**Kick-off: 220 mm freestyle quadcopter frame kit**

Club pilots and school flying groups want a bare frame for a five-inch freestyle quadcopter, flown by live video. They fit their own electronics, crash often and repair at the field. We will sell it from our catalogue, 400 kits a year.

**It must accept**
- Four motors up to 28 mm across, on a 220 mm diagonal. They use M3 screws on 16 or 19 mm circles and have an 8 mm shaft-clip clearance.
- 127 mm propellers, with neighbouring discs at least 10 mm apart and none touching the body.
- Flight boards up to 36 mm square in a stack 20 mm high, on M3 squares of 30.5 or 20 mm.
- A video camera 28 mm wide, 28 mm high and 16 mm deep. It has a central M2 pivot each side and an M2 lock screw 6.3 mm below it. Tilt must be settable from 20 to 40 degrees.
- A 200 g battery underneath on a 20 mm strap, pulling 16 N at full throttle.
- A 120 g action camera on top.
- One video aerial on a 1/4-36 SMA jack, and two receiver aerials in 3 mm or 1/8 inch tubes, splayed apart.

**Targets**
- Kit mass 130 g at most.
- Within 230 x 200 x 60 mm without propellers, for the carrying case.
- Each motor pulls 12 N. An arm should also survive a 100 N upward blow at the motor.
- A broken arm is changed at the field with one hand tool, leaving the other arms on.
- The electronics can be reached without dismantling the body piece by piece.
- Bare solder joints must not short on the frame's broad surfaces, and those surfaces must not screen 2.4 or 5.8 GHz aerials.

We are a small workshop with machining, sheet-metal, routing and printing equipment. Outside suppliers cover moulding, casting, pressing, extrusion, rubber work and finishing.

The designer's answer:

## What the propellers leave for the body

The 220 mm diagonal and 127 mm discs fix most of the plan. The remaining choice is the arm angle from the crosswise axis.

| Arm angle | Fore-and-aft disc gap | Inner disc edge from centreline | Result |
|---|---|---|---|
| 45° | 28.6 mm | 14.3 mm | cuts into a body 33 mm wide |
| 40° | 14.4 mm | 20.8 mm | clears discs and body |
| 35° | -0.8 mm | 26.6 mm | discs overlap |

I take 40°. The 28 mm camera needs about 29 mm between supports. Two 2 mm walls make the body 33 mm wide, which leaves 4.3 mm to each disc.

The 36 mm boards do not fit between those walls. A 37 mm gap would put the outer faces 20.5 mm from the centreline, only 0.3 mm from the discs. The body therefore stays narrow, and the boards stand out through arches in its sides. Each arch is about 26 mm high over the boards' front edge.

## Arms that come off singly

A one-piece cross needs fewer screws, but one broken arm scraps it. I use four separate arms, clamped between a 1.5 mm bottom plate and a 2 mm middle plate. Their roots butt along both centre lines, which sets their angle. Two M3 screws hold each arm. One flat shape serves both hands when turned over.

The shank is 12 x 4 mm, with a section modulus of 12 x 4²/6 = 32 mm³. Its weakest section is where the root flare ends, 68 mm from the motor axis.

- Full thrust: 12 x 68 / 32 = 25.5 MPa.
- 100 N blow: 100 x 68 / 32 = 213 MPa.

The arm leaves the middle plate 80 mm from the motor. The root moment there is 12 x 80 = 960 N mm. The outer screw is 8.8 mm inside that edge, so even alone it would carry only about 109 N.

## Which sheet

| Sheet | For | Against |
|---|---|---|
| Carbon-epoxy | stiffest, bears the blow | conducts, screens aerials |
| Glass-epoxy | insulates, passes radio, strong | about 0.45 g/cm³ heavier than phenolic; the arms alone (28 cm³) add 12.6 g |
| Phenolic laminate | insulates, passes radio, light | flexible, breaks in the 100 N case |

I choose phenolic laminate for the plates, for insulation, radio and mass. An arm of it, at about 100 MPa bending strength, would carry only 100 x 32 / 68 = 47 N. With a modulus of 7 GPa, full thrust would lift the motor by 12 x 80³ / (3 x 7000 x 64) = 4.6 mm. That is a lot for a flight controller to work with. The arms are therefore glass-epoxy: at about 340 MPa it bears the blow's 213 MPa, and at about 20 GPa the lift is 12 x 80³ / (3 x 20000 x 64) = 1.6 mm. The phenolic plates must then hold the arm's root against 100 N instead of 47 N. The outer screw alone would carry 100 x 80 / 8.8 = 909 N, more than the 833 N it is tightened to, so the joint could open. How the two screws share this, and how far the plates bend, must be worked out before the test.

## A body that lifts off

A flat roof on posts would need separate camera brackets. Two upright side plates take the camera screws directly, and a printed canopy closes the space between them.

Each side plate stands on the deck, the top of the middle plate, with two tabs in edge notches. The notch floors are 29.1 mm apart and the standoffs 29 mm long, so the low screws pinch the deck between the tabs.

Two printed mounts slide into forks at the ends of the deck. Each grips the plate between a head and a skid, and holds one low standoff. With the four low screws out, the body lifts off whole. A nose impact, estimated at 540 N and 20 mm above the deck, lifts the front standoff with 540 x 20 / 98.5 = 110 N, or 2.2 MPa in that mount's neck; this is to be tested.

The standoffs are 5 mm hexagon bar in hexagon sockets, so either end screw can be turned alone. At the nose a 20 mm standoff sits between two canopy eyes. A 4.5 mm metal spacer in each eye makes up the 29 mm and keeps the screw force off the plastic.

At 0.5 N m a screw pulls about 0.5 / (0.2 x 0.003) = 833 N. Over a standoff's 10 mm² end face that is 83 MPa on the side plate. The plate's holes therefore keep square edges.

## Swinging the camera

The pivot lies on the line between the nose and brow standoffs, 18.8 and 17.7 mm from them. The stated body then swings from 15 to 45 degrees with about 0.2 mm to spare. The canopy is hollowed to a 16.4 mm radius round the pivot, which leaves about 2.3 mm of roof. The side plates have a 90-degree slot for the lock screw.

The action camera weighs 1.2 N, or 9.6 N at 8 g. The roof spans 75 mm between standoffs. Counting only the 22.8 mm of width left beside the slots, its stress is (9.6 x 75 / 4) / (22.8 x 4.5² / 6) = 2.3 MPa.

## Pieces and how they are made

At 400 kits a year, routing and printing need no dedicated moulds.

| Piece | Number | Material | Process and what it asks |
|---|---|---|---|
| Arm | 4 | glass-epoxy laminate, 4 mm | routed, fibres along the shank |
| Bottom plate | 1 | phenolic laminate, 1.5 mm | routed |
| Middle plate | 1 | phenolic laminate, 2 mm | routed; 0.9 mm radius reliefs in notch corners |
| Side plate | 2 | phenolic laminate, 2 mm | routed; reliefs at the tabs |
| Canopy, nose mount, tail mount | 1 each | PETG | filament printed on their sides, beads running round the sockets |
| Adapter plate | 1 | PETG | filament printed upside down, feet upward |
| Long and front standoffs | 3 and 1 | aluminium 6061-T6 | hexagon bar, faced, tapped, anodised |
| Eye spacer | 2 | aluminium 6061-T6 | turned, anodised |
| Battery pad | 1 | CR rubber, 3 mm | die-cut, self-adhesive |

PETG is stiff enough to keep the camera clearance. A flexible filament would take nose impacts better.

Bought parts are eight M3 press nuts and sixteen M3 button screws: eight of 10 mm with locking patch, six of 8 mm and two of 12 mm. All take a 2 mm key. The nut flanges sit on top of the middle plate, so the screws pull them into their seats. Four flat M3 thumb nuts of nylon, 8 mm across and 3 mm high, are packed loose for the board screws.

## Boards, strap and wires

The outer arm screws lie on the 30.5 mm square. Large boards use longer screws in the same nuts. The 20 mm pattern's holes through all three layers take the pins of the assembly jig.

The inner nuts leave a 20.4 mm lane for the strap. The deck's waist is straight for only about 15 mm, so the strap's edges ride up on the ears. Screws for 20 mm boards would narrow it to 17 mm, so those boards stand above the strap, on an adapter plate. Its four feet grip the outer nuts and leave 3 mm of height for the strap. Its top is 5 mm above the deck, within the 6 mm that a 20 mm stack leaves under the arches. The boards' countersunk screws go up through the adapter before it is fitted. Screws of 16 mm then replace the outer arm screws and hold it down under the thumb nuts. They end 3.5 mm above the adapter, and the lowest board must clear them. For 30.5 mm boards the adapter is pulled off. A window behind the boards passes the battery lead, and motor wires run along the arms. The kit contains no cables.

## Building and repairing it

1. Press the nuts into the middle plate.
2. Turn it over on a jig with four pins in the 20 mm pattern. Add the arms and bottom plate, then tighten the screws crosswise.
3. Stick on the battery pad, turn the base upright and press the adapter plate over the outer nuts.
4. Fit the low standoffs to their mounts and slide both into the forks.
5. Fit the upper standoffs to the canopy, lower it, and insert the spacers.
6. Fit and screw on one side plate, then the other.

To change an arm, remove its two screws and draw it outward, slackening the others if it binds. With boards fitted, one of their screws passes through that root and must come out with its nut. Plain nuts would need a second tool, so the kit includes the thumb nuts. Whether they stay tight in flight, and how well fingers reach them under 20 mm boards, is to be tested.

## Check against the brief

| Target | Verdict |
|---|---|
| 220 mm diagonal, motor fit | met; slots take both screw circles |
| Discs 10 mm apart, clear of body | met; 14.4 and 4.3 mm at rest, about 13.5 and 3.8 mm with arms bent |
| Boards and 20 mm stack | met; about 26 mm under the arches, 21 mm of it above the adapter plate |
| Camera tilt 20–40° | met; 15–45° |
| 200 g battery, 20 mm strap | fits with 30.5 mm boards, and under the adapter plate with 20 mm boards, its edges riding on the ears; 16 N pull to be tested |
| 120 g action camera | roof stress 2.3 MPa; no mount or strap for it is in the model yet, so one must be drawn, then tested at 9.6 N |
| Aerials | fit met; receiver tubes splayed only 38°, well short of the right angle that receives best; this stays open until the canopy's tubes are turned further out or reception is tested |
| 130 g | not shown yet; the sum below gives 128.0 g without the action camera's mount, but sheets 3% too thick would add 2.3 g; with only 2 g to spare, the kit is to be weighed, and the canopy's wall thinned if it is over |
| 230 x 200 x 60 mm | met; about 206 x 178 x 50 mm |
| 12 N thrust | arm strength met, 25.5 MPa against about 340 MPa; 1.6 mm flex and vibration to be tested |
| 100 N blow | met in the arm, 213 MPa against about 340 MPa; the plates' hold on its root to be worked out, then tested |
| Arm change, access | access met, four screws free the body; arm change takes one 2 mm key, with the thumb nuts turned by hand when boards are fitted; their hold in flight and reach under 20 mm boards to be tested |
| No shorts, no screening | met for plates and canopy; nuts and screws remain bare metal |

The arms weigh 27.6 cm³ x 1.85 = 51.1 g, the phenolic plates 17.7 cm³ x 1.4 = 24.8 g and the PETG pieces, taken as solid, 21.9 cm³ x 1.27 = 27.8 g. Metal adds 19.0 g, the battery pad 4.7 g and the thumb nuts 0.6 g, which makes 128.0 g. The canopy therefore keeps its 4.5 mm wall under the action camera until a kit has been weighed.

The weak spots are the plates' hold on the arm roots, PETG in a hard nose impact and the 0.05 mm printed grips, which need a fit test.

design.py (build123d, millimetres) builds the pieces and their assembly, and ends with product, the parts list, where each made piece names the folder of its shop programs. Its other words: bodies: what moves as one, the first standing still; joins: how the copies of a body hold; order: each copy with the way it comes from, and how far; carries: the load of its use; yearly: how many are made in a year; spec: the ratings, loads, sizes and flows of such a product.

FILE: design.py
"""Frame kit of a 220 mm hybrid-X freestyle quadcopter: four arms, two base plates and a canopied pod."""
import math

from build123d import *


# Outlines are rows of (x, y, corner radius). The nose points to -y.

# Sheets and the stack that they make
ARM_T, BOTTOM_T, MIDDLE_T, SIDE_T = 4, 1.5, 2, 2
GRIP_T = 3  # the battery pad
BOTTOM_Z = GRIP_T
ARM_Z = BOTTOM_Z + BOTTOM_T
MIDDLE_Z = ARM_Z + ARM_T
DECK_Z = MIDDLE_Z + MIDDLE_T

# Screws, fits and cuts
M3, M3_PITCH, M3_CLEAR, M2_CLEAR = 3, 0.5, 3.2, 2.2
HEAD_D, HEAD_H = 5.7, 1.65  # ISO 7380 M3, tightened to 0.5 N m
ARM_SCREW_L, SIDE_SCREW_L, NOSE_SCREW_L = 10, 8, 12
LEAD_IN = 0.3
PRINT_PLAY = 0.2
PRINT_GRIP = 0.05  # by which a printed socket or jaw is tighter than what it holds
THROUGH = 150  # length of a cut that runs right out of a piece
TOUCH = 0.001

# Arm: x runs outward from the middle of the craft
WHEELBASE, ARM_ANGLE = 220, 40
MOTOR_R = WHEELBASE / 2
SHANK_W = 12
MOTOR_HOLE_D = 8
MOTOR_BOLTS = (16, 19)  # M3 on 16 x 19, the mount of 22xx and 23xx motors
MOTOR_SLOT_ANGLE = 45
PAD = [(-19.5, SHANK_W / 2, 28), (-6, 12.3, 6), (0, 8.7, 5), (9, 14, 13), (19, 8.5, 1.5), (10.3, 5.5, 7.5)]  # one side, from the motor's axis
FLARE_X, FLARE_R = 35.5, 20
ROOT_LOBE = [(11, 26.5, 3), (11, 17, 3), (0, 17, 2)]  # in the craft's x and y
ROOT_GAP, ROOT_R = 0.1, 1  # between butting roots
HEEL_X, HEEL_R = 16, 4  # where the root leaves its neighbour on the same side

# Holes of the base
STACK_LARGE, STACK_SMALL = 30.5, 20  # the two standard M3 board patterns
OUTER_SCREW = (STACK_LARGE / 2, STACK_LARGE / 2)  # large boards stand on their own M3 x 25 screws, run through these nuts in place of the arm screws
STACK_HOLE = (STACK_SMALL / 2, STACK_SMALL / 2)  # passes all three layers, and takes the 3.1 pins of the assembly jig
INNER_SCREW = (4, 13)  # leaves a lane across the deck for a 20 mm battery strap
NUT_D, NUT_H, NUT_CHAMFER = 5.56, 1.5, 0.3  # broaching nut of the KF2-M3 pattern
NUT_HOLE_D, NUT_SHANK_L = 4.2, 1.53
NUT_SHANK_D = 4.28  # its knurl, 4.68 over the crests, cuts into the hole; drawn as a plain shank

# Adapter plate: carries boards of the small pattern above the battery strap
ADAPTER_T, ADAPTER_GAP, ADAPTER_FOOT_R = 2, 3, 4  # the gap is the strap's room above the deck
ADAPTER_BAR_W = 7.8  # a little narrower than the feet, so that its sides run into them
SUNK_HEAD_D = 6.4  # for M3 countersunk heads, which stay out of the strap's way

# Bottom plate: one quarter
BOTTOM_EAR = [(21, 9.5, 7), (26.5, 14.5, 2), (18, 25.5, 3), (10, 25.5, 2), (10, 20, 2)]

# Battery pad: one quarter of its edge, and one side of the window round each row of screw heads
GRIP_EAR = [(19.5, 10, 8), (24.5, 14.5, 1), (17.5, 24, 1.5), (11.5, 24, 1), (11.5, 19.5, 3)]
GRIP_WINDOW = [(11.5, 6.8, 3), (19.9, 15.25, 3), (15.25, 19.9, 3), (11.7, 16.4, 2)]

# Camera of the 28 x 28 class, on M2 screws; it lies between the nose standoff and the brow standoff
CAMERA_H, CAMERA_L, CAMERA_PLAY = 28, 16, 0.2  # its body, centred on the pivot
CAMERA_TILT, CAMERA_SWING = 30, 15  # it swings from 15 to 45 degrees
NOSE_TO_PIVOT, PIVOT_TO_BROW = 18.8, 17.7  # as far apart as that swing needs
CAMERA_SLOT_R, CAMERA_SLOT = 6.3, (180, 90)  # the slot's start and sweep
CAMERA_UP = (math.sin(math.radians(CAMERA_TILT)), math.cos(math.radians(CAMERA_TILT)))

# Pod: rows and points are (y, height above the deck)
POD_GAP = 29  # takes a camera 28 wide, with a 0.5 washer on each side
POD_HALF = POD_GAP / 2 + SIDE_T
LOW_H = 3.5
NOSE_Y, TAIL_Y = -52.5, 46
NOSE_PIN, TAIL_PIN, ROOF_PIN = (NOSE_Y, LOW_H), (TAIL_Y, LOW_H), (41, 20.5)
CAMERA_PIVOT = tuple(at + NOSE_TO_PIVOT * up for at, up in zip(NOSE_PIN, CAMERA_UP))
BROW_PIN = tuple(at + PIVOT_TO_BROW * up for at, up in zip(CAMERA_PIVOT, CAMERA_UP))
LONG_PINS = [BROW_PIN, ROOF_PIN, TAIL_PIN]
FOOT_NOSE_Y, FOOT_TAIL_Y = -57, 50.5
HULL = [(FOOT_TAIL_Y, 0, 1), (FOOT_TAIL_Y, 22.5, 13), (-1, 42, 200), (-60, 38.5, 18), (-64.5, 23, 4), (-71, 20, 3), (FOOT_NOSE_Y, 0.5, 1.5)]
ARCH = [(-33, 0, 10), (-19, 30.5, 21), (8, 29.5, 60), (40.5, 21, 15), (40.5, 0, 0.5)]
CRESCENT = [(-52.7, 15.5, 1.5), (-59.8, 17.5, 1.5), (-56, 31.5, 12), (-42.5, 31.5, 8), (-30.5, 22, 1.5), (-52.7, 29, 7.5)]

# Tabs: each side plate stands on the deck, with a tab under each low screw in a notch of the deck's edge
TABS = [(FOOT_NOSE_Y, -49), (44.5, FOOT_TAIL_Y)]  # from y to y
TAB_H, TAB_R, TAB_PLAY = 1.9, 0.3, 0.05  # play at each end
TAB_PINCH = 0.05  # a notch is this much shallower than its tab is thick, so that the low screws clamp the deck between the tabs
RELIEF_R = 0.9  # lets the cutter clear the inside corners of tabs and notches

# Middle plate: one side, from the waist outward
MIDDLE_EAR = [(18.3, 8.5, 1.5), (23.2, 11.5, 3), (23.2, 22, 4), (POD_HALF, 28, 8)]
MIDDLE_NOSE_Y, MIDDLE_TAIL_Y, MIDDLE_END_R = -60, 53, 4
FORK_W, FORK_MOUTH_R = 6.4, 3
NOSE_WINDOW = [(3.3, -46.5, 1.5), (10.5, -46.5, 1.5), (10.5, -27.5, 2), (3.3, -35, 2)]
TAIL_WINDOW = [(7, 27, 1.5), (11.5, 27, 1.5), (11.5, 36, 1.5), (7, 36, 1.5)]
TAIL_MID_WINDOW = [(4, 27, 1.5), (4, 36, 1.5)]  # one side
LEAD_WINDOW = [(3.5, 18, 1.5), (10, 20.5, 1.5), (10, 24, 1.5)]  # one side; passes two 14 AWG battery wires

# Standoffs: hexagon bar in hexagon sockets, so that each screw can be tightened or undone alone
STANDOFF_AF, STANDOFF_FACE_D = 5, 4.8
FRONT_STANDOFF_L, LONG_STANDOFF_L = 20, POD_GAP
THREAD_L, TAP_DRILL_D, THREAD_MOUTH_D = 7.5, 2.5, 3.2
SOCKET_LAND = 4  # the tight middle of a socket, which keeps its standoff when the screws are out
SPACER_D, SPACER_L = 5, (POD_GAP - FRONT_STANDOFF_L) / 2  # in each eye of the canopy, so that the nose screws clamp no plastic
SPACER_HEAD_D, SPACER_EDGE = 5.8, 0.2  # its flared head is captive between eye and side plate

# Mounts: a head on the deck, a neck in the fork, a skid under the plate
MOUNT_L = 9
NOSE_HEAD = (7.1, 2.6)  # height and bevel
TAIL_HEAD = (8, 3.1)
SKID_T, SKID_BEVEL = 3.5, 1
NECK_W = FORK_W - 2 * PRINT_PLAY

# Canopy
CANOPY_INSET, CANOPY_WALL, CANOPY_PLAY = 1, 4.5, 0.1
CANOPY_W = POD_GAP - 2 * CANOPY_PLAY
SLEEVE_R, EYE_R, BLEND_R = 4.5, 3.9, 1
SEAT_L, SEAT_H, SEAT_LAP = 7, 3, 1  # the foot of the tail wall, which straddles the tail mount's head
CHIN_H = 4
SADDLE_MOUTH = 3.8  # the brow sleeve is open toward the camera
WINDOW_W, WINDOW_Y, WINDOW_R = 19, -41.5, 7.5
SILL_H, SILL_SAG = 15.5, 3.5
VENT_W, VENT_L, VENT_ROWS, VENT_Y, VENT_PITCH = 3, 9.5, 9.5, -4.3, 18
SMA_W, SMA_L, SMA_Y = 6.7, 9, 30  # takes an SMA bulkhead jack, 1/4-36
SMA_SEAT, SMA_SLOPE = (29.5, 29.1), 18  # the middle of its seat on the roof, and the roof's slope there
SMA_AF, SMA_WALL = 8 + PRINT_PLAY, 1.6  # a pocket under the roof keys its hexagon and leaves a panel's thickness
TUBE_TOP, TUBE_RISE, TUBE_SPLAY = (10.5, 47.5, 31.5), 36, 19
TUBE_D, TUBE_L = 6.5, 14
TUBE_BORE, TUBE_DEPTH, WIRE_BORE = 3.4, 8, 2  # for aerial tubes of 3 mm or 1/8 inch
TUBE_GRIP_D = 2.8  # between three flats in the bore, which pinch the aerial tube
FIN_W, FIN_L, FIN_PROUD, FIN_SAG, FIN_R, FIN_BEVEL = 24.5, 12, 2.2, 2, 2.5, 1
FIN_DROP, FIN_BLEND = 1.8, 4  # of its face under the tubes' axes, and from that face into the roof
FIN_T = 3.5

QUADRANTS = [(1, 1), (-1, 1), (-1, -1), (1, -1)]


def four(point):
    """A point and its images in the other three quarters."""
    return [(sx * point[0], sy * point[1]) for sx, sy in QUADRANTS]


def across(rows):
    """Rows mirrored from right to left, in the order that continues an outline."""
    return [(-x, y, r) for x, y, r in reversed(rows)]


def along(rows):
    """Rows mirrored from +y to -y, in the order that continues an outline."""
    return [(x, -y, r) for x, y, r in reversed(rows)]


def on_arm(x, y):
    """A point of the craft in the arm's own axes."""
    a = math.radians(ARM_ANGLE)
    return x * math.cos(a) + y * math.sin(a), y * math.cos(a) - x * math.sin(a)


def outline(rows):
    """A face with straight sides between the rows, each corner rounded by its radius."""
    with BuildSketch(mode=Mode.PRIVATE) as sketch:
        with BuildLine():
            FilletPolyline([(x, y) for x, y, _ in rows], radius=[r for _, _, r in rows], close=True)
        make_face()
    return sketch.sketch


def screw_holes(points, thickness):
    """M3 clearance holes through the plate that is being built, led in from both faces."""
    for z, way in ((thickness, 1), (0, -1)):
        with Locations(*[Plane((x, y, z), z_dir=(0, 0, way)) for x, y in points]):
            CounterSinkHole(M3_CLEAR / 2, M3_CLEAR / 2 + LEAD_IN, thickness, 90)


def socket(width):
    """The room for a standoff along x: a lead-in at each mouth, narrowing to a tight land in the middle."""
    mouth = STANDOFF_AF + PRINT_PLAY
    half = [(SOCKET_LAND / 2, STANDOFF_AF - PRINT_GRIP), (width / 2 - LEAD_IN, mouth), (width / 2, mouth + 2 * LEAD_IN)]
    with BuildPart(mode=Mode.PRIVATE) as room:
        for x, flats in [(-x, flats) for x, flats in reversed(half)] + half:
            with BuildSketch(Plane.YZ.offset(x)):
                RegularPolygon(flats / 2, 6, major_radius=False)
        loft(ruled=True)
    return room.part


def head_profile(height, bevel):
    """A mount's head as seen along its standoff, standing on the deck."""
    with BuildSketch(mode=Mode.PRIVATE) as head:
        Rectangle(MOUNT_L, height, align=(Align.CENTER, Align.MIN))
        chamfer(head.vertices().group_by(Axis.Y)[-1], bevel)
    return head.sketch


def make_arm():
    """One shape for all four arms; it is turned over for the other hand."""
    pad = [(MOTOR_R + x, y, r) for x, y, r in reversed(PAD)]
    butt = ROOT_GAP / 2
    heel_y = (HEEL_X * math.sin(math.radians(ARM_ANGLE)) - SHANK_W / 2) / math.cos(math.radians(ARM_ANGLE))
    root = [(*on_arm(max(x, butt), y), r) for x, y, r in [*ROOT_LOBE, (butt, butt, ROOT_R), (HEEL_X, butt, ROOT_R), (HEEL_X, heel_y, HEEL_R)]]
    with BuildPart() as arm:
        with BuildSketch():
            add(outline([*root, *along(pad), *pad, (FLARE_X, SHANK_W / 2, FLARE_R)]))
            with Locations((MOTOR_R, 0)):
                Circle(MOTOR_HOLE_D / 2, mode=Mode.SUBTRACT)
                with PolarLocations(sum(MOTOR_BOLTS) / 4, 4, MOTOR_SLOT_ANGLE):
                    SlotCenterToCenter((MOTOR_BOLTS[1] - MOTOR_BOLTS[0]) / 2, M3_CLEAR, mode=Mode.SUBTRACT)
        extrude(amount=ARM_T)
        screw_holes([on_arm(*p) for p in (INNER_SCREW, STACK_HOLE, OUTER_SCREW)], ARM_T)
    return arm.part


def make_bottom_plate():
    rear = BOTTOM_EAR + across(BOTTOM_EAR)
    with BuildPart() as plate:
        with BuildSketch():
            add(outline(rear + along(rear)))
        extrude(amount=BOTTOM_T)
        screw_holes(four(INNER_SCREW) + four(STACK_HOLE) + four(OUTER_SCREW), BOTTOM_T)
    return plate.part


def battery_pad_rows():
    """The pad's edge, then its two windows."""
    rear, window = GRIP_EAR + across(GRIP_EAR), GRIP_WINDOW + across(GRIP_WINDOW)
    return rear + along(rear), window, along(window)


def make_battery_pad():
    """Self-adhesive rubber that keeps a pack slung underneath off the screw heads."""
    edge, *windows = battery_pad_rows()
    with BuildPart() as pad:
        with BuildSketch():
            add(outline(edge))
            for window in windows:
                add(outline(window), mode=Mode.SUBTRACT)
        extrude(amount=GRIP_T)
    return pad.part


MIDDLE_WINDOWS = {
    "right nose window": NOSE_WINDOW,
    "left nose window": across(NOSE_WINDOW),
    "lead window": LEAD_WINDOW + across(LEAD_WINDOW),
    "right tail window": TAIL_WINDOW,
    "middle tail window": TAIL_MID_WINDOW + across(TAIL_MID_WINDOW),
    "left tail window": across(TAIL_WINDOW),
}


def make_middle_plate():
    fork_depth = MOUNT_L / 2
    fork_r = FORK_W / 2 - PRINT_PLAY
    nose = [(FORK_W / 2, NOSE_Y + fork_depth, fork_r), (FORK_W / 2, MIDDLE_NOSE_Y, FORK_MOUTH_R), (POD_HALF, MIDDLE_NOSE_Y, MIDDLE_END_R)]
    tail = [(POD_HALF, MIDDLE_TAIL_Y, MIDDLE_END_R / 2), (FORK_W / 2, MIDDLE_TAIL_Y, FORK_MOUTH_R), (FORK_W / 2, TAIL_Y - fork_depth, fork_r)]
    side = nose + along(MIDDLE_EAR) + MIDDLE_EAR + tail
    floor_x = POD_GAP / 2 + TAB_PINCH
    with BuildPart() as plate:
        with BuildSketch():
            add(outline(side + across(side)))
            for window in MIDDLE_WINDOWS.values():
                add(outline(window), mode=Mode.SUBTRACT)
            for start, end in TABS:
                notch_l = end - start + 2 * TAB_PLAY
                for way in (1, -1):
                    with Locations(Location((way * floor_x, (start + end) / 2), -90 * way)):
                        Rectangle(notch_l, 2 * SIDE_T, align=(Align.CENTER, Align.MIN), mode=Mode.SUBTRACT)
                        with GridLocations(notch_l - 2 * RELIEF_R, 0, 2, 1):
                            Circle(RELIEF_R, mode=Mode.SUBTRACT)
        extrude(amount=MIDDLE_T)
        screw_holes(four(STACK_HOLE), MIDDLE_T)
        with Locations(*four(INNER_SCREW), *four(OUTER_SCREW)):
            Hole(NUT_HOLE_D / 2)
    return plate.part


def make_adapter_plate():
    """A cross on four feet that stand on the deck and grip the outer nuts. Its origin is the middle of the deck."""
    with BuildPart() as plate:
        with BuildSketch(Plane.XY.offset(ADAPTER_GAP)):
            for turn in (45, -45):
                Rectangle(math.hypot(STACK_LARGE, STACK_LARGE), ADAPTER_BAR_W, rotation=turn)
        extrude(amount=ADAPTER_T)
        with BuildSketch():
            with Locations(*four(OUTER_SCREW)):
                Circle(ADAPTER_FOOT_R)
        extrude(amount=ADAPTER_GAP + ADAPTER_T)
        with Locations(*[Plane((x, y, 0), z_dir=(0, 0, -1)) for x, y in four(OUTER_SCREW)]):
            CounterBoreHole(M3_CLEAR / 2, (NUT_D - PRINT_GRIP) / 2, NUT_H + PRINT_PLAY)
        with Locations(*[Plane((x, y, ADAPTER_GAP), z_dir=(0, 0, -1)) for x, y in four(STACK_HOLE)]):
            CounterSinkHole(M3_CLEAR / 2, SUNK_HEAD_D / 2, counter_sink_angle=90)
    return plate.part


def make_side_plate():
    """Lies flat: x is the craft's y, and y the height above the deck. Its holes keep square edges, as seats for the standoffs."""
    nose_tab, tail_tab = ([(y, -TAB_H, TAB_R) for y in tab] for tab in TABS)
    (_, nose_root), (tail_root, _) = TABS
    with BuildPart() as plate:
        with BuildSketch():
            add(outline([*HULL[1:], *nose_tab, (nose_root, 0, 0), *ARCH, (tail_root, 0, 0), *tail_tab]))
            with Locations((nose_root + RELIEF_R, 0), (tail_root - RELIEF_R, 0)):
                Circle(RELIEF_R, mode=Mode.SUBTRACT)
            add(outline(CRESCENT), mode=Mode.SUBTRACT)
            with BuildLine(mode=Mode.PRIVATE) as swing:
                CenterArc(CAMERA_PIVOT, CAMERA_SLOT_R, *CAMERA_SLOT)
            SlotArc(swing.wire(), M2_CLEAR, mode=Mode.SUBTRACT)
        extrude(amount=SIDE_T)
        with Locations(NOSE_PIN, *LONG_PINS):
            Hole(M3_CLEAR / 2)
        with Locations(CAMERA_PIVOT):
            Hole(M2_CLEAR / 2)
    return plate.part


def tube_plane(side):
    """The mouth of an aerial tube, its normal pointing out of the tube."""
    rise, splay = math.radians(TUBE_RISE), math.radians(TUBE_SPLAY)
    way = (side * math.sin(splay), math.cos(splay) * math.cos(rise), math.cos(splay) * math.sin(rise))
    return Plane((side * TUBE_TOP[0], *TUBE_TOP[1:]), z_dir=way)


def make_canopy():
    """Its origin is the middle of the deck. Its eyes stand on the deck, and its tail wall on the tail mount."""
    skin = offset(outline(HULL), -CANOPY_INSET)
    room = offset(outline(HULL), -CANOPY_INSET - CANOPY_WALL, kind=Kind.INTERSECTION)
    camera_l, camera_h = CAMERA_L + 2 * CAMERA_PLAY, CAMERA_H + 2 * CAMERA_PLAY
    seat_h = TAIL_HEAD[0] - SEAT_LAP
    low, hanging = (Align.MIN, Align.MIN), (Align.CENTER, Align.MAX)
    fin_plane = Plane((0, *TUBE_TOP[1:]), x_dir=(1, 0, 0)).rotated((TUBE_RISE, 0, 0)).offset(-FIN_DROP)
    sma_plane = Plane((0, *SMA_SEAT), x_dir=(1, 0, 0)).rotated((-SMA_SLOPE, 0, 0)).offset(-SMA_WALL)

    def is_sleeve_root(point):
        return room.wire().distance_to(point) < TOUCH and any(abs(math.dist((point.X, point.Y), pin) - SLEEVE_R) < TOUCH for pin in (BROW_PIN, ROOF_PIN))

    def is_on_fin(edge):
        return fin_plane.contains(edge @ 0.5, TOUCH)

    with BuildPart() as canopy:
        with BuildSketch(Plane.YZ) as shell:
            # Wall, hollowed where the camera's corners swing
            add(skin - room)
            with Locations((NOSE_Y, 0)):
                Rectangle(THROUGH, seat_h, align=low, mode=Mode.SUBTRACT)
            with Locations(CAMERA_PIVOT):
                Circle(math.hypot(camera_l, camera_h) / 2, mode=Mode.SUBTRACT)

            # Sleeves for the upper standoffs; the brow's is cut back to the camera at both ends of its swing
            with Locations(BROW_PIN, ROOF_PIN):
                Circle(SLEEVE_R)
            add(skin, mode=Mode.INTERSECT)
            fillet([v for v in shell.vertices() if is_sleeve_root(v)], BLEND_R)
            with Locations(*[Location(CAMERA_PIVOT, -CAMERA_TILT + way * CAMERA_SWING) for way in (1, -1)]):
                Rectangle(camera_l, camera_h, mode=Mode.SUBTRACT)
            with Locations(Location(BROW_PIN, -CAMERA_TILT)):
                Rectangle(SADDLE_MOUTH, SLEEVE_R, align=hanging, mode=Mode.SUBTRACT)

            # Eyes at the chin, and the seat at the tail
            with Locations(NOSE_PIN):
                Circle(EYE_R)
            with Locations((NOSE_Y, 0)):
                Rectangle(2 * EYE_R, EYE_R, align=hanging, mode=Mode.SUBTRACT)
            with Locations((TAIL_Y, seat_h)):
                Rectangle(SEAT_L, SEAT_H, align=(Align.CENTER, Align.MIN))
            with Locations((TAIL_Y, 0)):
                add(head_profile(*TAIL_HEAD), mode=Mode.SUBTRACT)
        extrude(amount=CANOPY_W / 2, both=True)

        # Room for the nose mount between the eyes
        with BuildSketch(Plane.YZ):
            with Locations((NOSE_Y - MOUNT_L / 2 - PRINT_PLAY, 0)):
                Rectangle(2 * MOUNT_L, SILL_H, align=low)
            with Locations((NOSE_Y, 0)):
                Rectangle(2 * MOUNT_L, 2 * CHIN_H)
        extrude(amount=FRONT_STANDOFF_L / 2 + CANOPY_PLAY, both=True, mode=Mode.SUBTRACT)

        # Camera window: round at the top, with a hollow sill
        with BuildSketch(Plane.XY.offset(SILL_H)):
            with Locations((0, WINDOW_Y)):
                RectangleRounded(WINDOW_W, THROUGH, WINDOW_R, align=(Align.CENTER, Align.MAX))
        extrude(amount=THROUGH, mode=Mode.SUBTRACT)
        with BuildSketch(Plane.XZ.offset(-NOSE_Y)):
            with BuildLine():
                sill = SagittaArc((-WINDOW_W / 2, SILL_H), (WINDOW_W / 2, SILL_H), -SILL_SAG)
                Line(sill @ 1, sill @ 0)
            make_face()
        extrude(amount=THROUGH, mode=Mode.SUBTRACT)

        # Vents and the video aerial's opening
        with BuildSketch(Plane.XY.offset(SILL_H)):
            with Locations((0, VENT_Y)), GridLocations(VENT_ROWS, VENT_PITCH, 2, 3):
                SlotOverall(VENT_L, VENT_W, rotation=90)
            with Locations((0, SMA_Y)):
                SlotOverall(SMA_L, SMA_W, rotation=90)
        extrude(amount=THROUGH, mode=Mode.SUBTRACT)
        with BuildSketch(sma_plane):
            RegularPolygon(SMA_AF / 2, 6, major_radius=False, rotation=90)
        extrude(amount=-CANOPY_WALL, mode=Mode.SUBTRACT)

        # Aerial holder: a fin that blends into the roof, and two splayed tubes that lie on it
        with BuildPart() as fin:
            with BuildSketch(fin_plane) as fin_face:
                with BuildLine():
                    crest = SagittaArc((-FIN_W / 2, FIN_PROUD - FIN_SAG), (FIN_W / 2, FIN_PROUD - FIN_SAG), FIN_SAG)
                    Polyline(crest @ 1, (FIN_W / 2, FIN_PROUD - FIN_L), (-FIN_W / 2, FIN_PROUD - FIN_L), crest @ 0)
                make_face()
                fillet(fin_face.vertices().group_by(Axis.Y)[-1], FIN_R)
            extrude(amount=-FIN_T)
            chamfer(fin.edges().filter_by(GeomType.CIRCLE).filter_by(is_on_fin), FIN_BEVEL)
        fillet(canopy.edges().filter_by(Axis.X).filter_by(is_on_fin), FIN_BLEND)
        for side in (1, -1):
            with BuildSketch(tube_plane(side)):
                Circle(TUBE_D / 2)
            extrude(amount=-TUBE_L)
            with BuildSketch(tube_plane(side)):
                Circle(TUBE_BORE / 2)
                RegularPolygon(TUBE_GRIP_D / 2, 3, major_radius=False, mode=Mode.INTERSECT)
            extrude(amount=-TUBE_DEPTH, mode=Mode.SUBTRACT)
            with Locations(tube_plane(side)):
                CounterSinkHole(WIRE_BORE / 2, TUBE_BORE / 2 + LEAD_IN, TUBE_L + CANOPY_WALL, 90)

        # Sockets for the standoffs, and countersunk bores for the spacers
        with Locations((0, *BROW_PIN), (0, *ROOF_PIN)):
            add(socket(CANOPY_W), mode=Mode.SUBTRACT)
        with Locations(*[Plane((side * CANOPY_W / 2, *NOSE_PIN), z_dir=(side, 0, 0)) for side in (1, -1)]):
            CounterSinkHole((SPACER_D + PRINT_PLAY) / 2, SPACER_HEAD_D / 2 + PRINT_PLAY, SPACER_L, 90)
    return canopy.part


def mount(standoff_l, head_size):
    """Slides toward +y to the end of a fork, gripping the middle plate between head and skid, and holds a low standoff down.
    Its origin is on the deck, under the standoff."""
    head_w, jaw = standoff_l - 2 * PRINT_PLAY, MIDDLE_T - PRINT_GRIP
    with BuildPart() as block:
        with BuildSketch(Plane.YZ) as head:
            add(head_profile(*head_size))
            chamfer(head.vertices().group_by(Axis.Y)[0].sort_by(Axis.X)[-1], LEAD_IN)
        extrude(amount=head_w / 2, both=True)
        with BuildSketch(Plane.YZ) as skid:
            with Locations((0, -jaw)):
                Rectangle(MOUNT_L, SKID_T, align=(Align.CENTER, Align.MAX))
            chamfer(skid.vertices().group_by(Axis.Y)[0], SKID_BEVEL)
            chamfer(skid.vertices().group_by(Axis.Y)[-1].sort_by(Axis.X)[-1], LEAD_IN)
        extrude(amount=POD_HALF, both=True)
        with BuildSketch(Plane.XY.offset(LEAD_IN)) as neck:
            Rectangle(NECK_W, MOUNT_L)
            fillet(neck.vertices().group_by(Axis.Y)[-1], NECK_W / 2 - PRINT_PLAY)
        extrude(amount=-jaw - 2 * LEAD_IN)
        with Locations((0, 0, LOW_H)):
            add(socket(head_w), mode=Mode.SUBTRACT)
    return block.part


def make_nose_mount():
    return mount(FRONT_STANDOFF_L, NOSE_HEAD)


def make_tail_mount():
    return mount(LONG_STANDOFF_L, TAIL_HEAD)


def standoff(length):
    """Hexagon bar that stands on z = 0, its corners chamfered, tapped M3 at both ends."""
    with BuildPart() as post:
        with BuildSketch():
            RegularPolygon(STANDOFF_AF / 2, 6, major_radius=False)
        extrude(amount=length)
        with BuildSketch(Plane.XZ) as turned:
            Rectangle(STANDOFF_AF, length, align=(Align.MIN, Align.MIN))
            chamfer(turned.vertices().group_by(Axis.X)[-1], STANDOFF_AF - STANDOFF_FACE_D / 2)
        revolve(axis=Axis.Z, mode=Mode.INTERSECT)
        Hole(TAP_DRILL_D / 2)
        with Locations(Plane.XY.offset(length), Plane.YX):
            CounterSinkHole(M3 / 2, THREAD_MOUTH_D / 2, THREAD_L, 90)
    return post.part


def make_front_standoff():
    return standoff(FRONT_STANDOFF_L)


def make_long_standoff():
    return standoff(LONG_STANDOFF_L)


def spacer_profile():
    """The spacer's outside as (radius, z), from its tip to its head."""
    shank, head, land = SPACER_D / 2, SPACER_HEAD_D / 2, SPACER_L - SPACER_EDGE
    return [(shank - SPACER_EDGE, 0), (shank, SPACER_EDGE), (shank, land - (head - shank)), (head, land), (head, SPACER_L)]


def make_eye_spacer():
    with BuildPart() as spacer:
        with BuildSketch(Plane.XZ):
            Polygon((0, 0), *spacer_profile(), (0, SPACER_L), align=None)
        revolve(axis=Axis.Z)
        Hole(M3_CLEAR / 2)
    return spacer.part


def make_press_nut():
    """Bought M3 broaching nut for laminates: its flange stands on z = 0, its knurled shank points down."""
    with BuildPart() as nut:
        Cylinder(NUT_D / 2, NUT_H, align=(Align.CENTER, Align.CENTER, Align.MIN))
        Cylinder(NUT_SHANK_D / 2, NUT_SHANK_L, align=(Align.CENTER, Align.CENTER, Align.MAX))
        rims = nut.edges().filter_by(GeomType.CIRCLE).sort_by(Axis.Z)
        chamfer([rims[0], rims[-1]], NUT_CHAMFER)
        with Locations((0, 0, NUT_H)):
            CounterSinkHole(M3 / 2, M3 / 2 + NUT_CHAMFER, counter_sink_angle=90)
    return nut.part


def make_screw(length):
    """ISO 7380 M3 button head screw."""
    rim, crown_d, key, key_depth, tip = 0.25, 2.6, 2, 1.1, 0.35
    with BuildPart() as screw:
        with BuildSketch(Plane.XZ):
            with BuildLine():
                Polyline((crown_d / 2, HEAD_H), (0, HEAD_H), (0, -length), (M3 / 2 - tip, -length), (M3 / 2, tip - length), (M3 / 2, 0), (HEAD_D / 2, 0), (HEAD_D / 2, rim))
                RadiusArc((HEAD_D / 2, rim), (crown_d / 2, HEAD_H), -HEAD_D / 2)
            make_face()
        revolve(axis=Axis.Z)
        with BuildSketch(Plane.XY.offset(HEAD_H)):
            RegularPolygon(key / 2, 6, major_radius=False)
        extrude(amount=-key_depth, mode=Mode.SUBTRACT)
    return screw.part


def crosswise(x, pin, way=1):
    """A place on one of the pod's cross pins, with z along the craft's x."""
    return Location(Plane((x, pin[0], DECK_Z + pin[1]), x_dir=(0, 1, 0), z_dir=(way, 0, 0)))


if __name__ == "__main__":
    arm, side_plate, long_standoff, nut = make_arm(), make_side_plate(), make_long_standoff(), make_press_nut()
    arm_screw, side_screw, nose_screw = make_screw(ARM_SCREW_L), make_screw(SIDE_SCREW_L), make_screw(NOSE_SCREW_L)
    spacer = make_eye_spacer()
    turned_over = Location((0, 0, ARM_T), (180, 0, 0))
    assembly = Compound(children=[
        Location((0, 0, BOTTOM_Z)) * make_bottom_plate(),  # Bottom plate-1
        Location((0, 0, 0)) * make_battery_pad(),  # Battery pad-1
        Location((0, 0, ARM_Z), ARM_ANGLE) * arm,  # Arm-1
        Location((0, 0, ARM_Z), 180 - ARM_ANGLE) * turned_over * arm,  # Arm-2
        Location((0, 0, ARM_Z), 180 + ARM_ANGLE) * arm,  # Arm-3
        Location((0, 0, ARM_Z), -ARM_ANGLE) * turned_over * arm,  # Arm-4
        Location((0, 0, MIDDLE_Z)) * make_middle_plate(),  # Middle plate-1
        *[Location((x, y, DECK_Z)) * nut for x, y in four(OUTER_SCREW)],  # Outer nut
        *[Location((x, y, DECK_Z)) * nut for x, y in four(INNER_SCREW)],  # Inner nut
        *[Location((x, y, BOTTOM_Z), (180, 0, 0)) * arm_screw for x, y in four(OUTER_SCREW) + four(INNER_SCREW)],  # Arm screw
        Location((0, 0, DECK_Z)) * make_adapter_plate(),  # Adapter plate-1
        Location((0, NOSE_Y, DECK_Z)) * make_nose_mount(),  # Nose mount-1
        Location((0, TAIL_Y, DECK_Z), 180) * make_tail_mount(),  # Tail mount-1
        crosswise(-FRONT_STANDOFF_L / 2, NOSE_PIN) * make_front_standoff(),  # Front standoff-1
        *[crosswise(-POD_GAP / 2, pin) * long_standoff for pin in LONG_PINS],  # Long standoff
        Location((0, 0, DECK_Z)) * make_canopy(),  # Canopy-1
        *[crosswise(way * FRONT_STANDOFF_L / 2, NOSE_PIN, way) * spacer for way in (1, -1)],  # Eye spacer
        *[crosswise(x, (0, 0)) * side_plate for x in (POD_GAP / 2, -POD_HALF)],  # Side plate
        *[crosswise(way * POD_HALF, pin, way) * side_screw for way in (1, -1) for pin in LONG_PINS],  # Side screw
        *[crosswise(way * POD_HALF, NOSE_PIN, way) * nose_screw for way in (1, -1)],  # Nose screw
    ])


def copies(piece, *numbers):
    return [f"{piece}-{n}" for n in numbers]


def tapped(length):
    return [{"male": False, "d": M3, "pitch": M3_PITCH, "from": [0, 0, a], "to": [0, 0, b]} for a, b in ((0, THREAD_L), (length, length - THREAD_L))]


def button_screw(length, patch=False):
    return {"bought": f"ISO7380 M3x{length}" + " with locking patch" * patch, "finish": "blackened steel"}


SHEET = "phenolic laminate"
ARM_SHEET = "glass-epoxy laminate FR4"  # bears the 100 N blow, which breaks a phenolic arm
ALLOY, RUBBER = "aluminium 6061-T6", "rubber CR"
FILAMENT = "PETG"
CARBON, RED, ANODISED = "#343436 plastic", "#f01808 plastic", "#c8322a anodised"
NUT_THREAD = [{"male": False, "d": M3, "pitch": M3_PITCH, "from": [0, 0, NUT_H], "to": [0, 0, -NUT_SHANK_L]}]
NUT = {"bought": "knurled broaching nut KF2-M3, plated steel", "material": "steel", "grams": 0.33, "threads": NUT_THREAD}
NUTS = copies("Outer nut", 1, 2, 3, 4) + copies("Inner nut", 1, 2, 3, 4)
MOTOR = (MOTOR_R * math.cos(math.radians(ARM_ANGLE)), MOTOR_R * math.sin(math.radians(ARM_ANGLE)))
MOTOR_THRUST_N, ACTION_CAMERA_N = 12, 1.2  # a 2206 motor at full throttle on four cells; a camera of 120 g
BATTERY_N = 16  # a pack of 200 g on its strap, at the 8 g of full throttle
UP, DOWN, RIGHT, LEFT = [0, 0, 1], [0, 0, -1], [1, 0, 0], [-1, 0, 0]

# The kit is sold without motors, boards, camera and battery, so it has no drives and no cables.
# Four nylon thumb nuts for the board screws are packed loose; the stated mass includes them.
product = {
    "name": "220 mm FPV freestyle quadcopter frame",
    "yearly": 400,
    "pieces": {
        "Arm": {"folder": "arm", "material": ARM_SHEET, "finish": CARBON},
        "Bottom plate": {"folder": "bottom_plate", "material": SHEET, "finish": CARBON},
        "Middle plate": {"folder": "middle_plate", "material": SHEET, "finish": CARBON},
        "Side plate": {"folder": "side_plate", "material": SHEET, "finish": CARBON},
        "Battery pad": {"folder": "battery_pad", "material": RUBBER, "finish": "black rubber"},
        "Canopy": {"folder": "canopy", "material": FILAMENT, "finish": RED},
        "Nose mount": {"folder": "nose_mount", "material": FILAMENT, "finish": RED},
        "Tail mount": {"folder": "tail_mount", "material": FILAMENT, "finish": RED},
        "Adapter plate": {"folder": "adapter_plate", "material": FILAMENT, "finish": RED},
        "Front standoff": {"folder": "front_standoff", "material": ALLOY, "finish": ANODISED, "threads": tapped(FRONT_STANDOFF_L)},
        "Long standoff": {"folder": "long_standoff", "material": ALLOY, "finish": ANODISED, "threads": tapped(LONG_STANDOFF_L)},
        "Eye spacer": {"folder": "eye_spacer", "material": ALLOY, "finish": ANODISED},
        "Outer nut": {**NUT, "finish": ANODISED},
        "Inner nut": {**NUT, "finish": "zinc steel"},
        "Arm screw": button_screw(ARM_SCREW_L, patch=True),
        "Side screw": button_screw(SIDE_SCREW_L),  # the pod is opened often, so its screws are plain
        "Nose screw": button_screw(NOSE_SCREW_L),
    },
    "bodies": {"frame": []},
    "joins": [
        *[[nut, "Middle plate-1", "press"] for nut in NUTS],
        ["Battery pad-1", "Bottom plate-1", "glue"],  # the pad's own adhesive
        *[["Adapter plate-1", nut, "press"] for nut in copies("Outer nut", 1, 2, 3, 4)],
        ["Front standoff-1", "Nose mount-1", "press"],
        ["Long standoff-3", "Tail mount-1", "press"],
        *[[pin, "Canopy-1", "press"] for pin in copies("Long standoff", 1, 2)],
    ],
    "order": [
        {"put": ["Middle plate-1"]},
        {"put": NUTS, "from": UP, "travel": 10},
        # The base is built upside down, on a jig whose four pins stand in the small board pattern; the butting roots clock the arms.
        *[{"put": [arm], "from": DOWN, "travel": 15} for arm in copies("Arm", 1, 2, 3, 4)],
        {"put": ["Bottom plate-1"], "from": DOWN, "travel": 15},
        {"put": copies("Arm screw", *range(1, 9)), "from": DOWN, "travel": 15},
        {"put": ["Battery pad-1"], "from": DOWN, "travel": 15},
        {"put": ["Adapter plate-1"], "from": UP, "travel": 15},
        # The pod is built upright, and each piece has its seat before a screw goes in.
        {"group": "nose", "steps": [{"put": ["Nose mount-1"]}, {"put": ["Front standoff-1"], "from": RIGHT, "travel": 25}]},
        {"put": ["@nose"], "from": [0, -1, 0], "travel": 20},
        {"group": "tail", "steps": [{"put": ["Tail mount-1"]}, {"put": ["Long standoff-3"], "from": RIGHT, "travel": 35}]},
        {"put": ["@tail"], "from": [0, 1, 0], "travel": 20},
        {"group": "roof", "steps": [{"put": ["Canopy-1"]}, {"put": copies("Long standoff", 1, 2), "from": RIGHT, "travel": 35}]},
        {"put": ["@roof"], "from": UP, "travel": 30},
        {"put": ["Eye spacer-1"], "from": RIGHT, "travel": 10},
        {"put": ["Eye spacer-2"], "from": LEFT, "travel": 10},
        {"put": ["Side plate-1"], "from": RIGHT, "travel": 20},
        {"put": copies("Side screw", 1, 2, 3) + ["Nose screw-1"], "from": RIGHT, "travel": 20},
        {"put": ["Side plate-2"], "from": LEFT, "travel": 20},
        {"put": copies("Side screw", 4, 5, 6) + ["Nose screw-2"], "from": LEFT, "travel": 20},
    ],
    "carries": [{"on": ["Canopy-1"], "newtons": ACTION_CAMERA_N}, {"on": ["Middle plate-1"], "newtons": BATTERY_N}],
    "spec": {
        "grams": 128.0,
        "mates": [["Middle plate-1", f"holes {STACK_LARGE}"], ["Adapter plate-1", f"holes {STACK_SMALL}"]],
        "loads": [{"on": arm, "newtons": MOTOR_THRUST_N, "way": UP, "at": [x, y, MIDDLE_Z]} for arm, (x, y) in zip(copies("Arm", 1, 2, 3, 4), four(MOTOR))],
    },
}
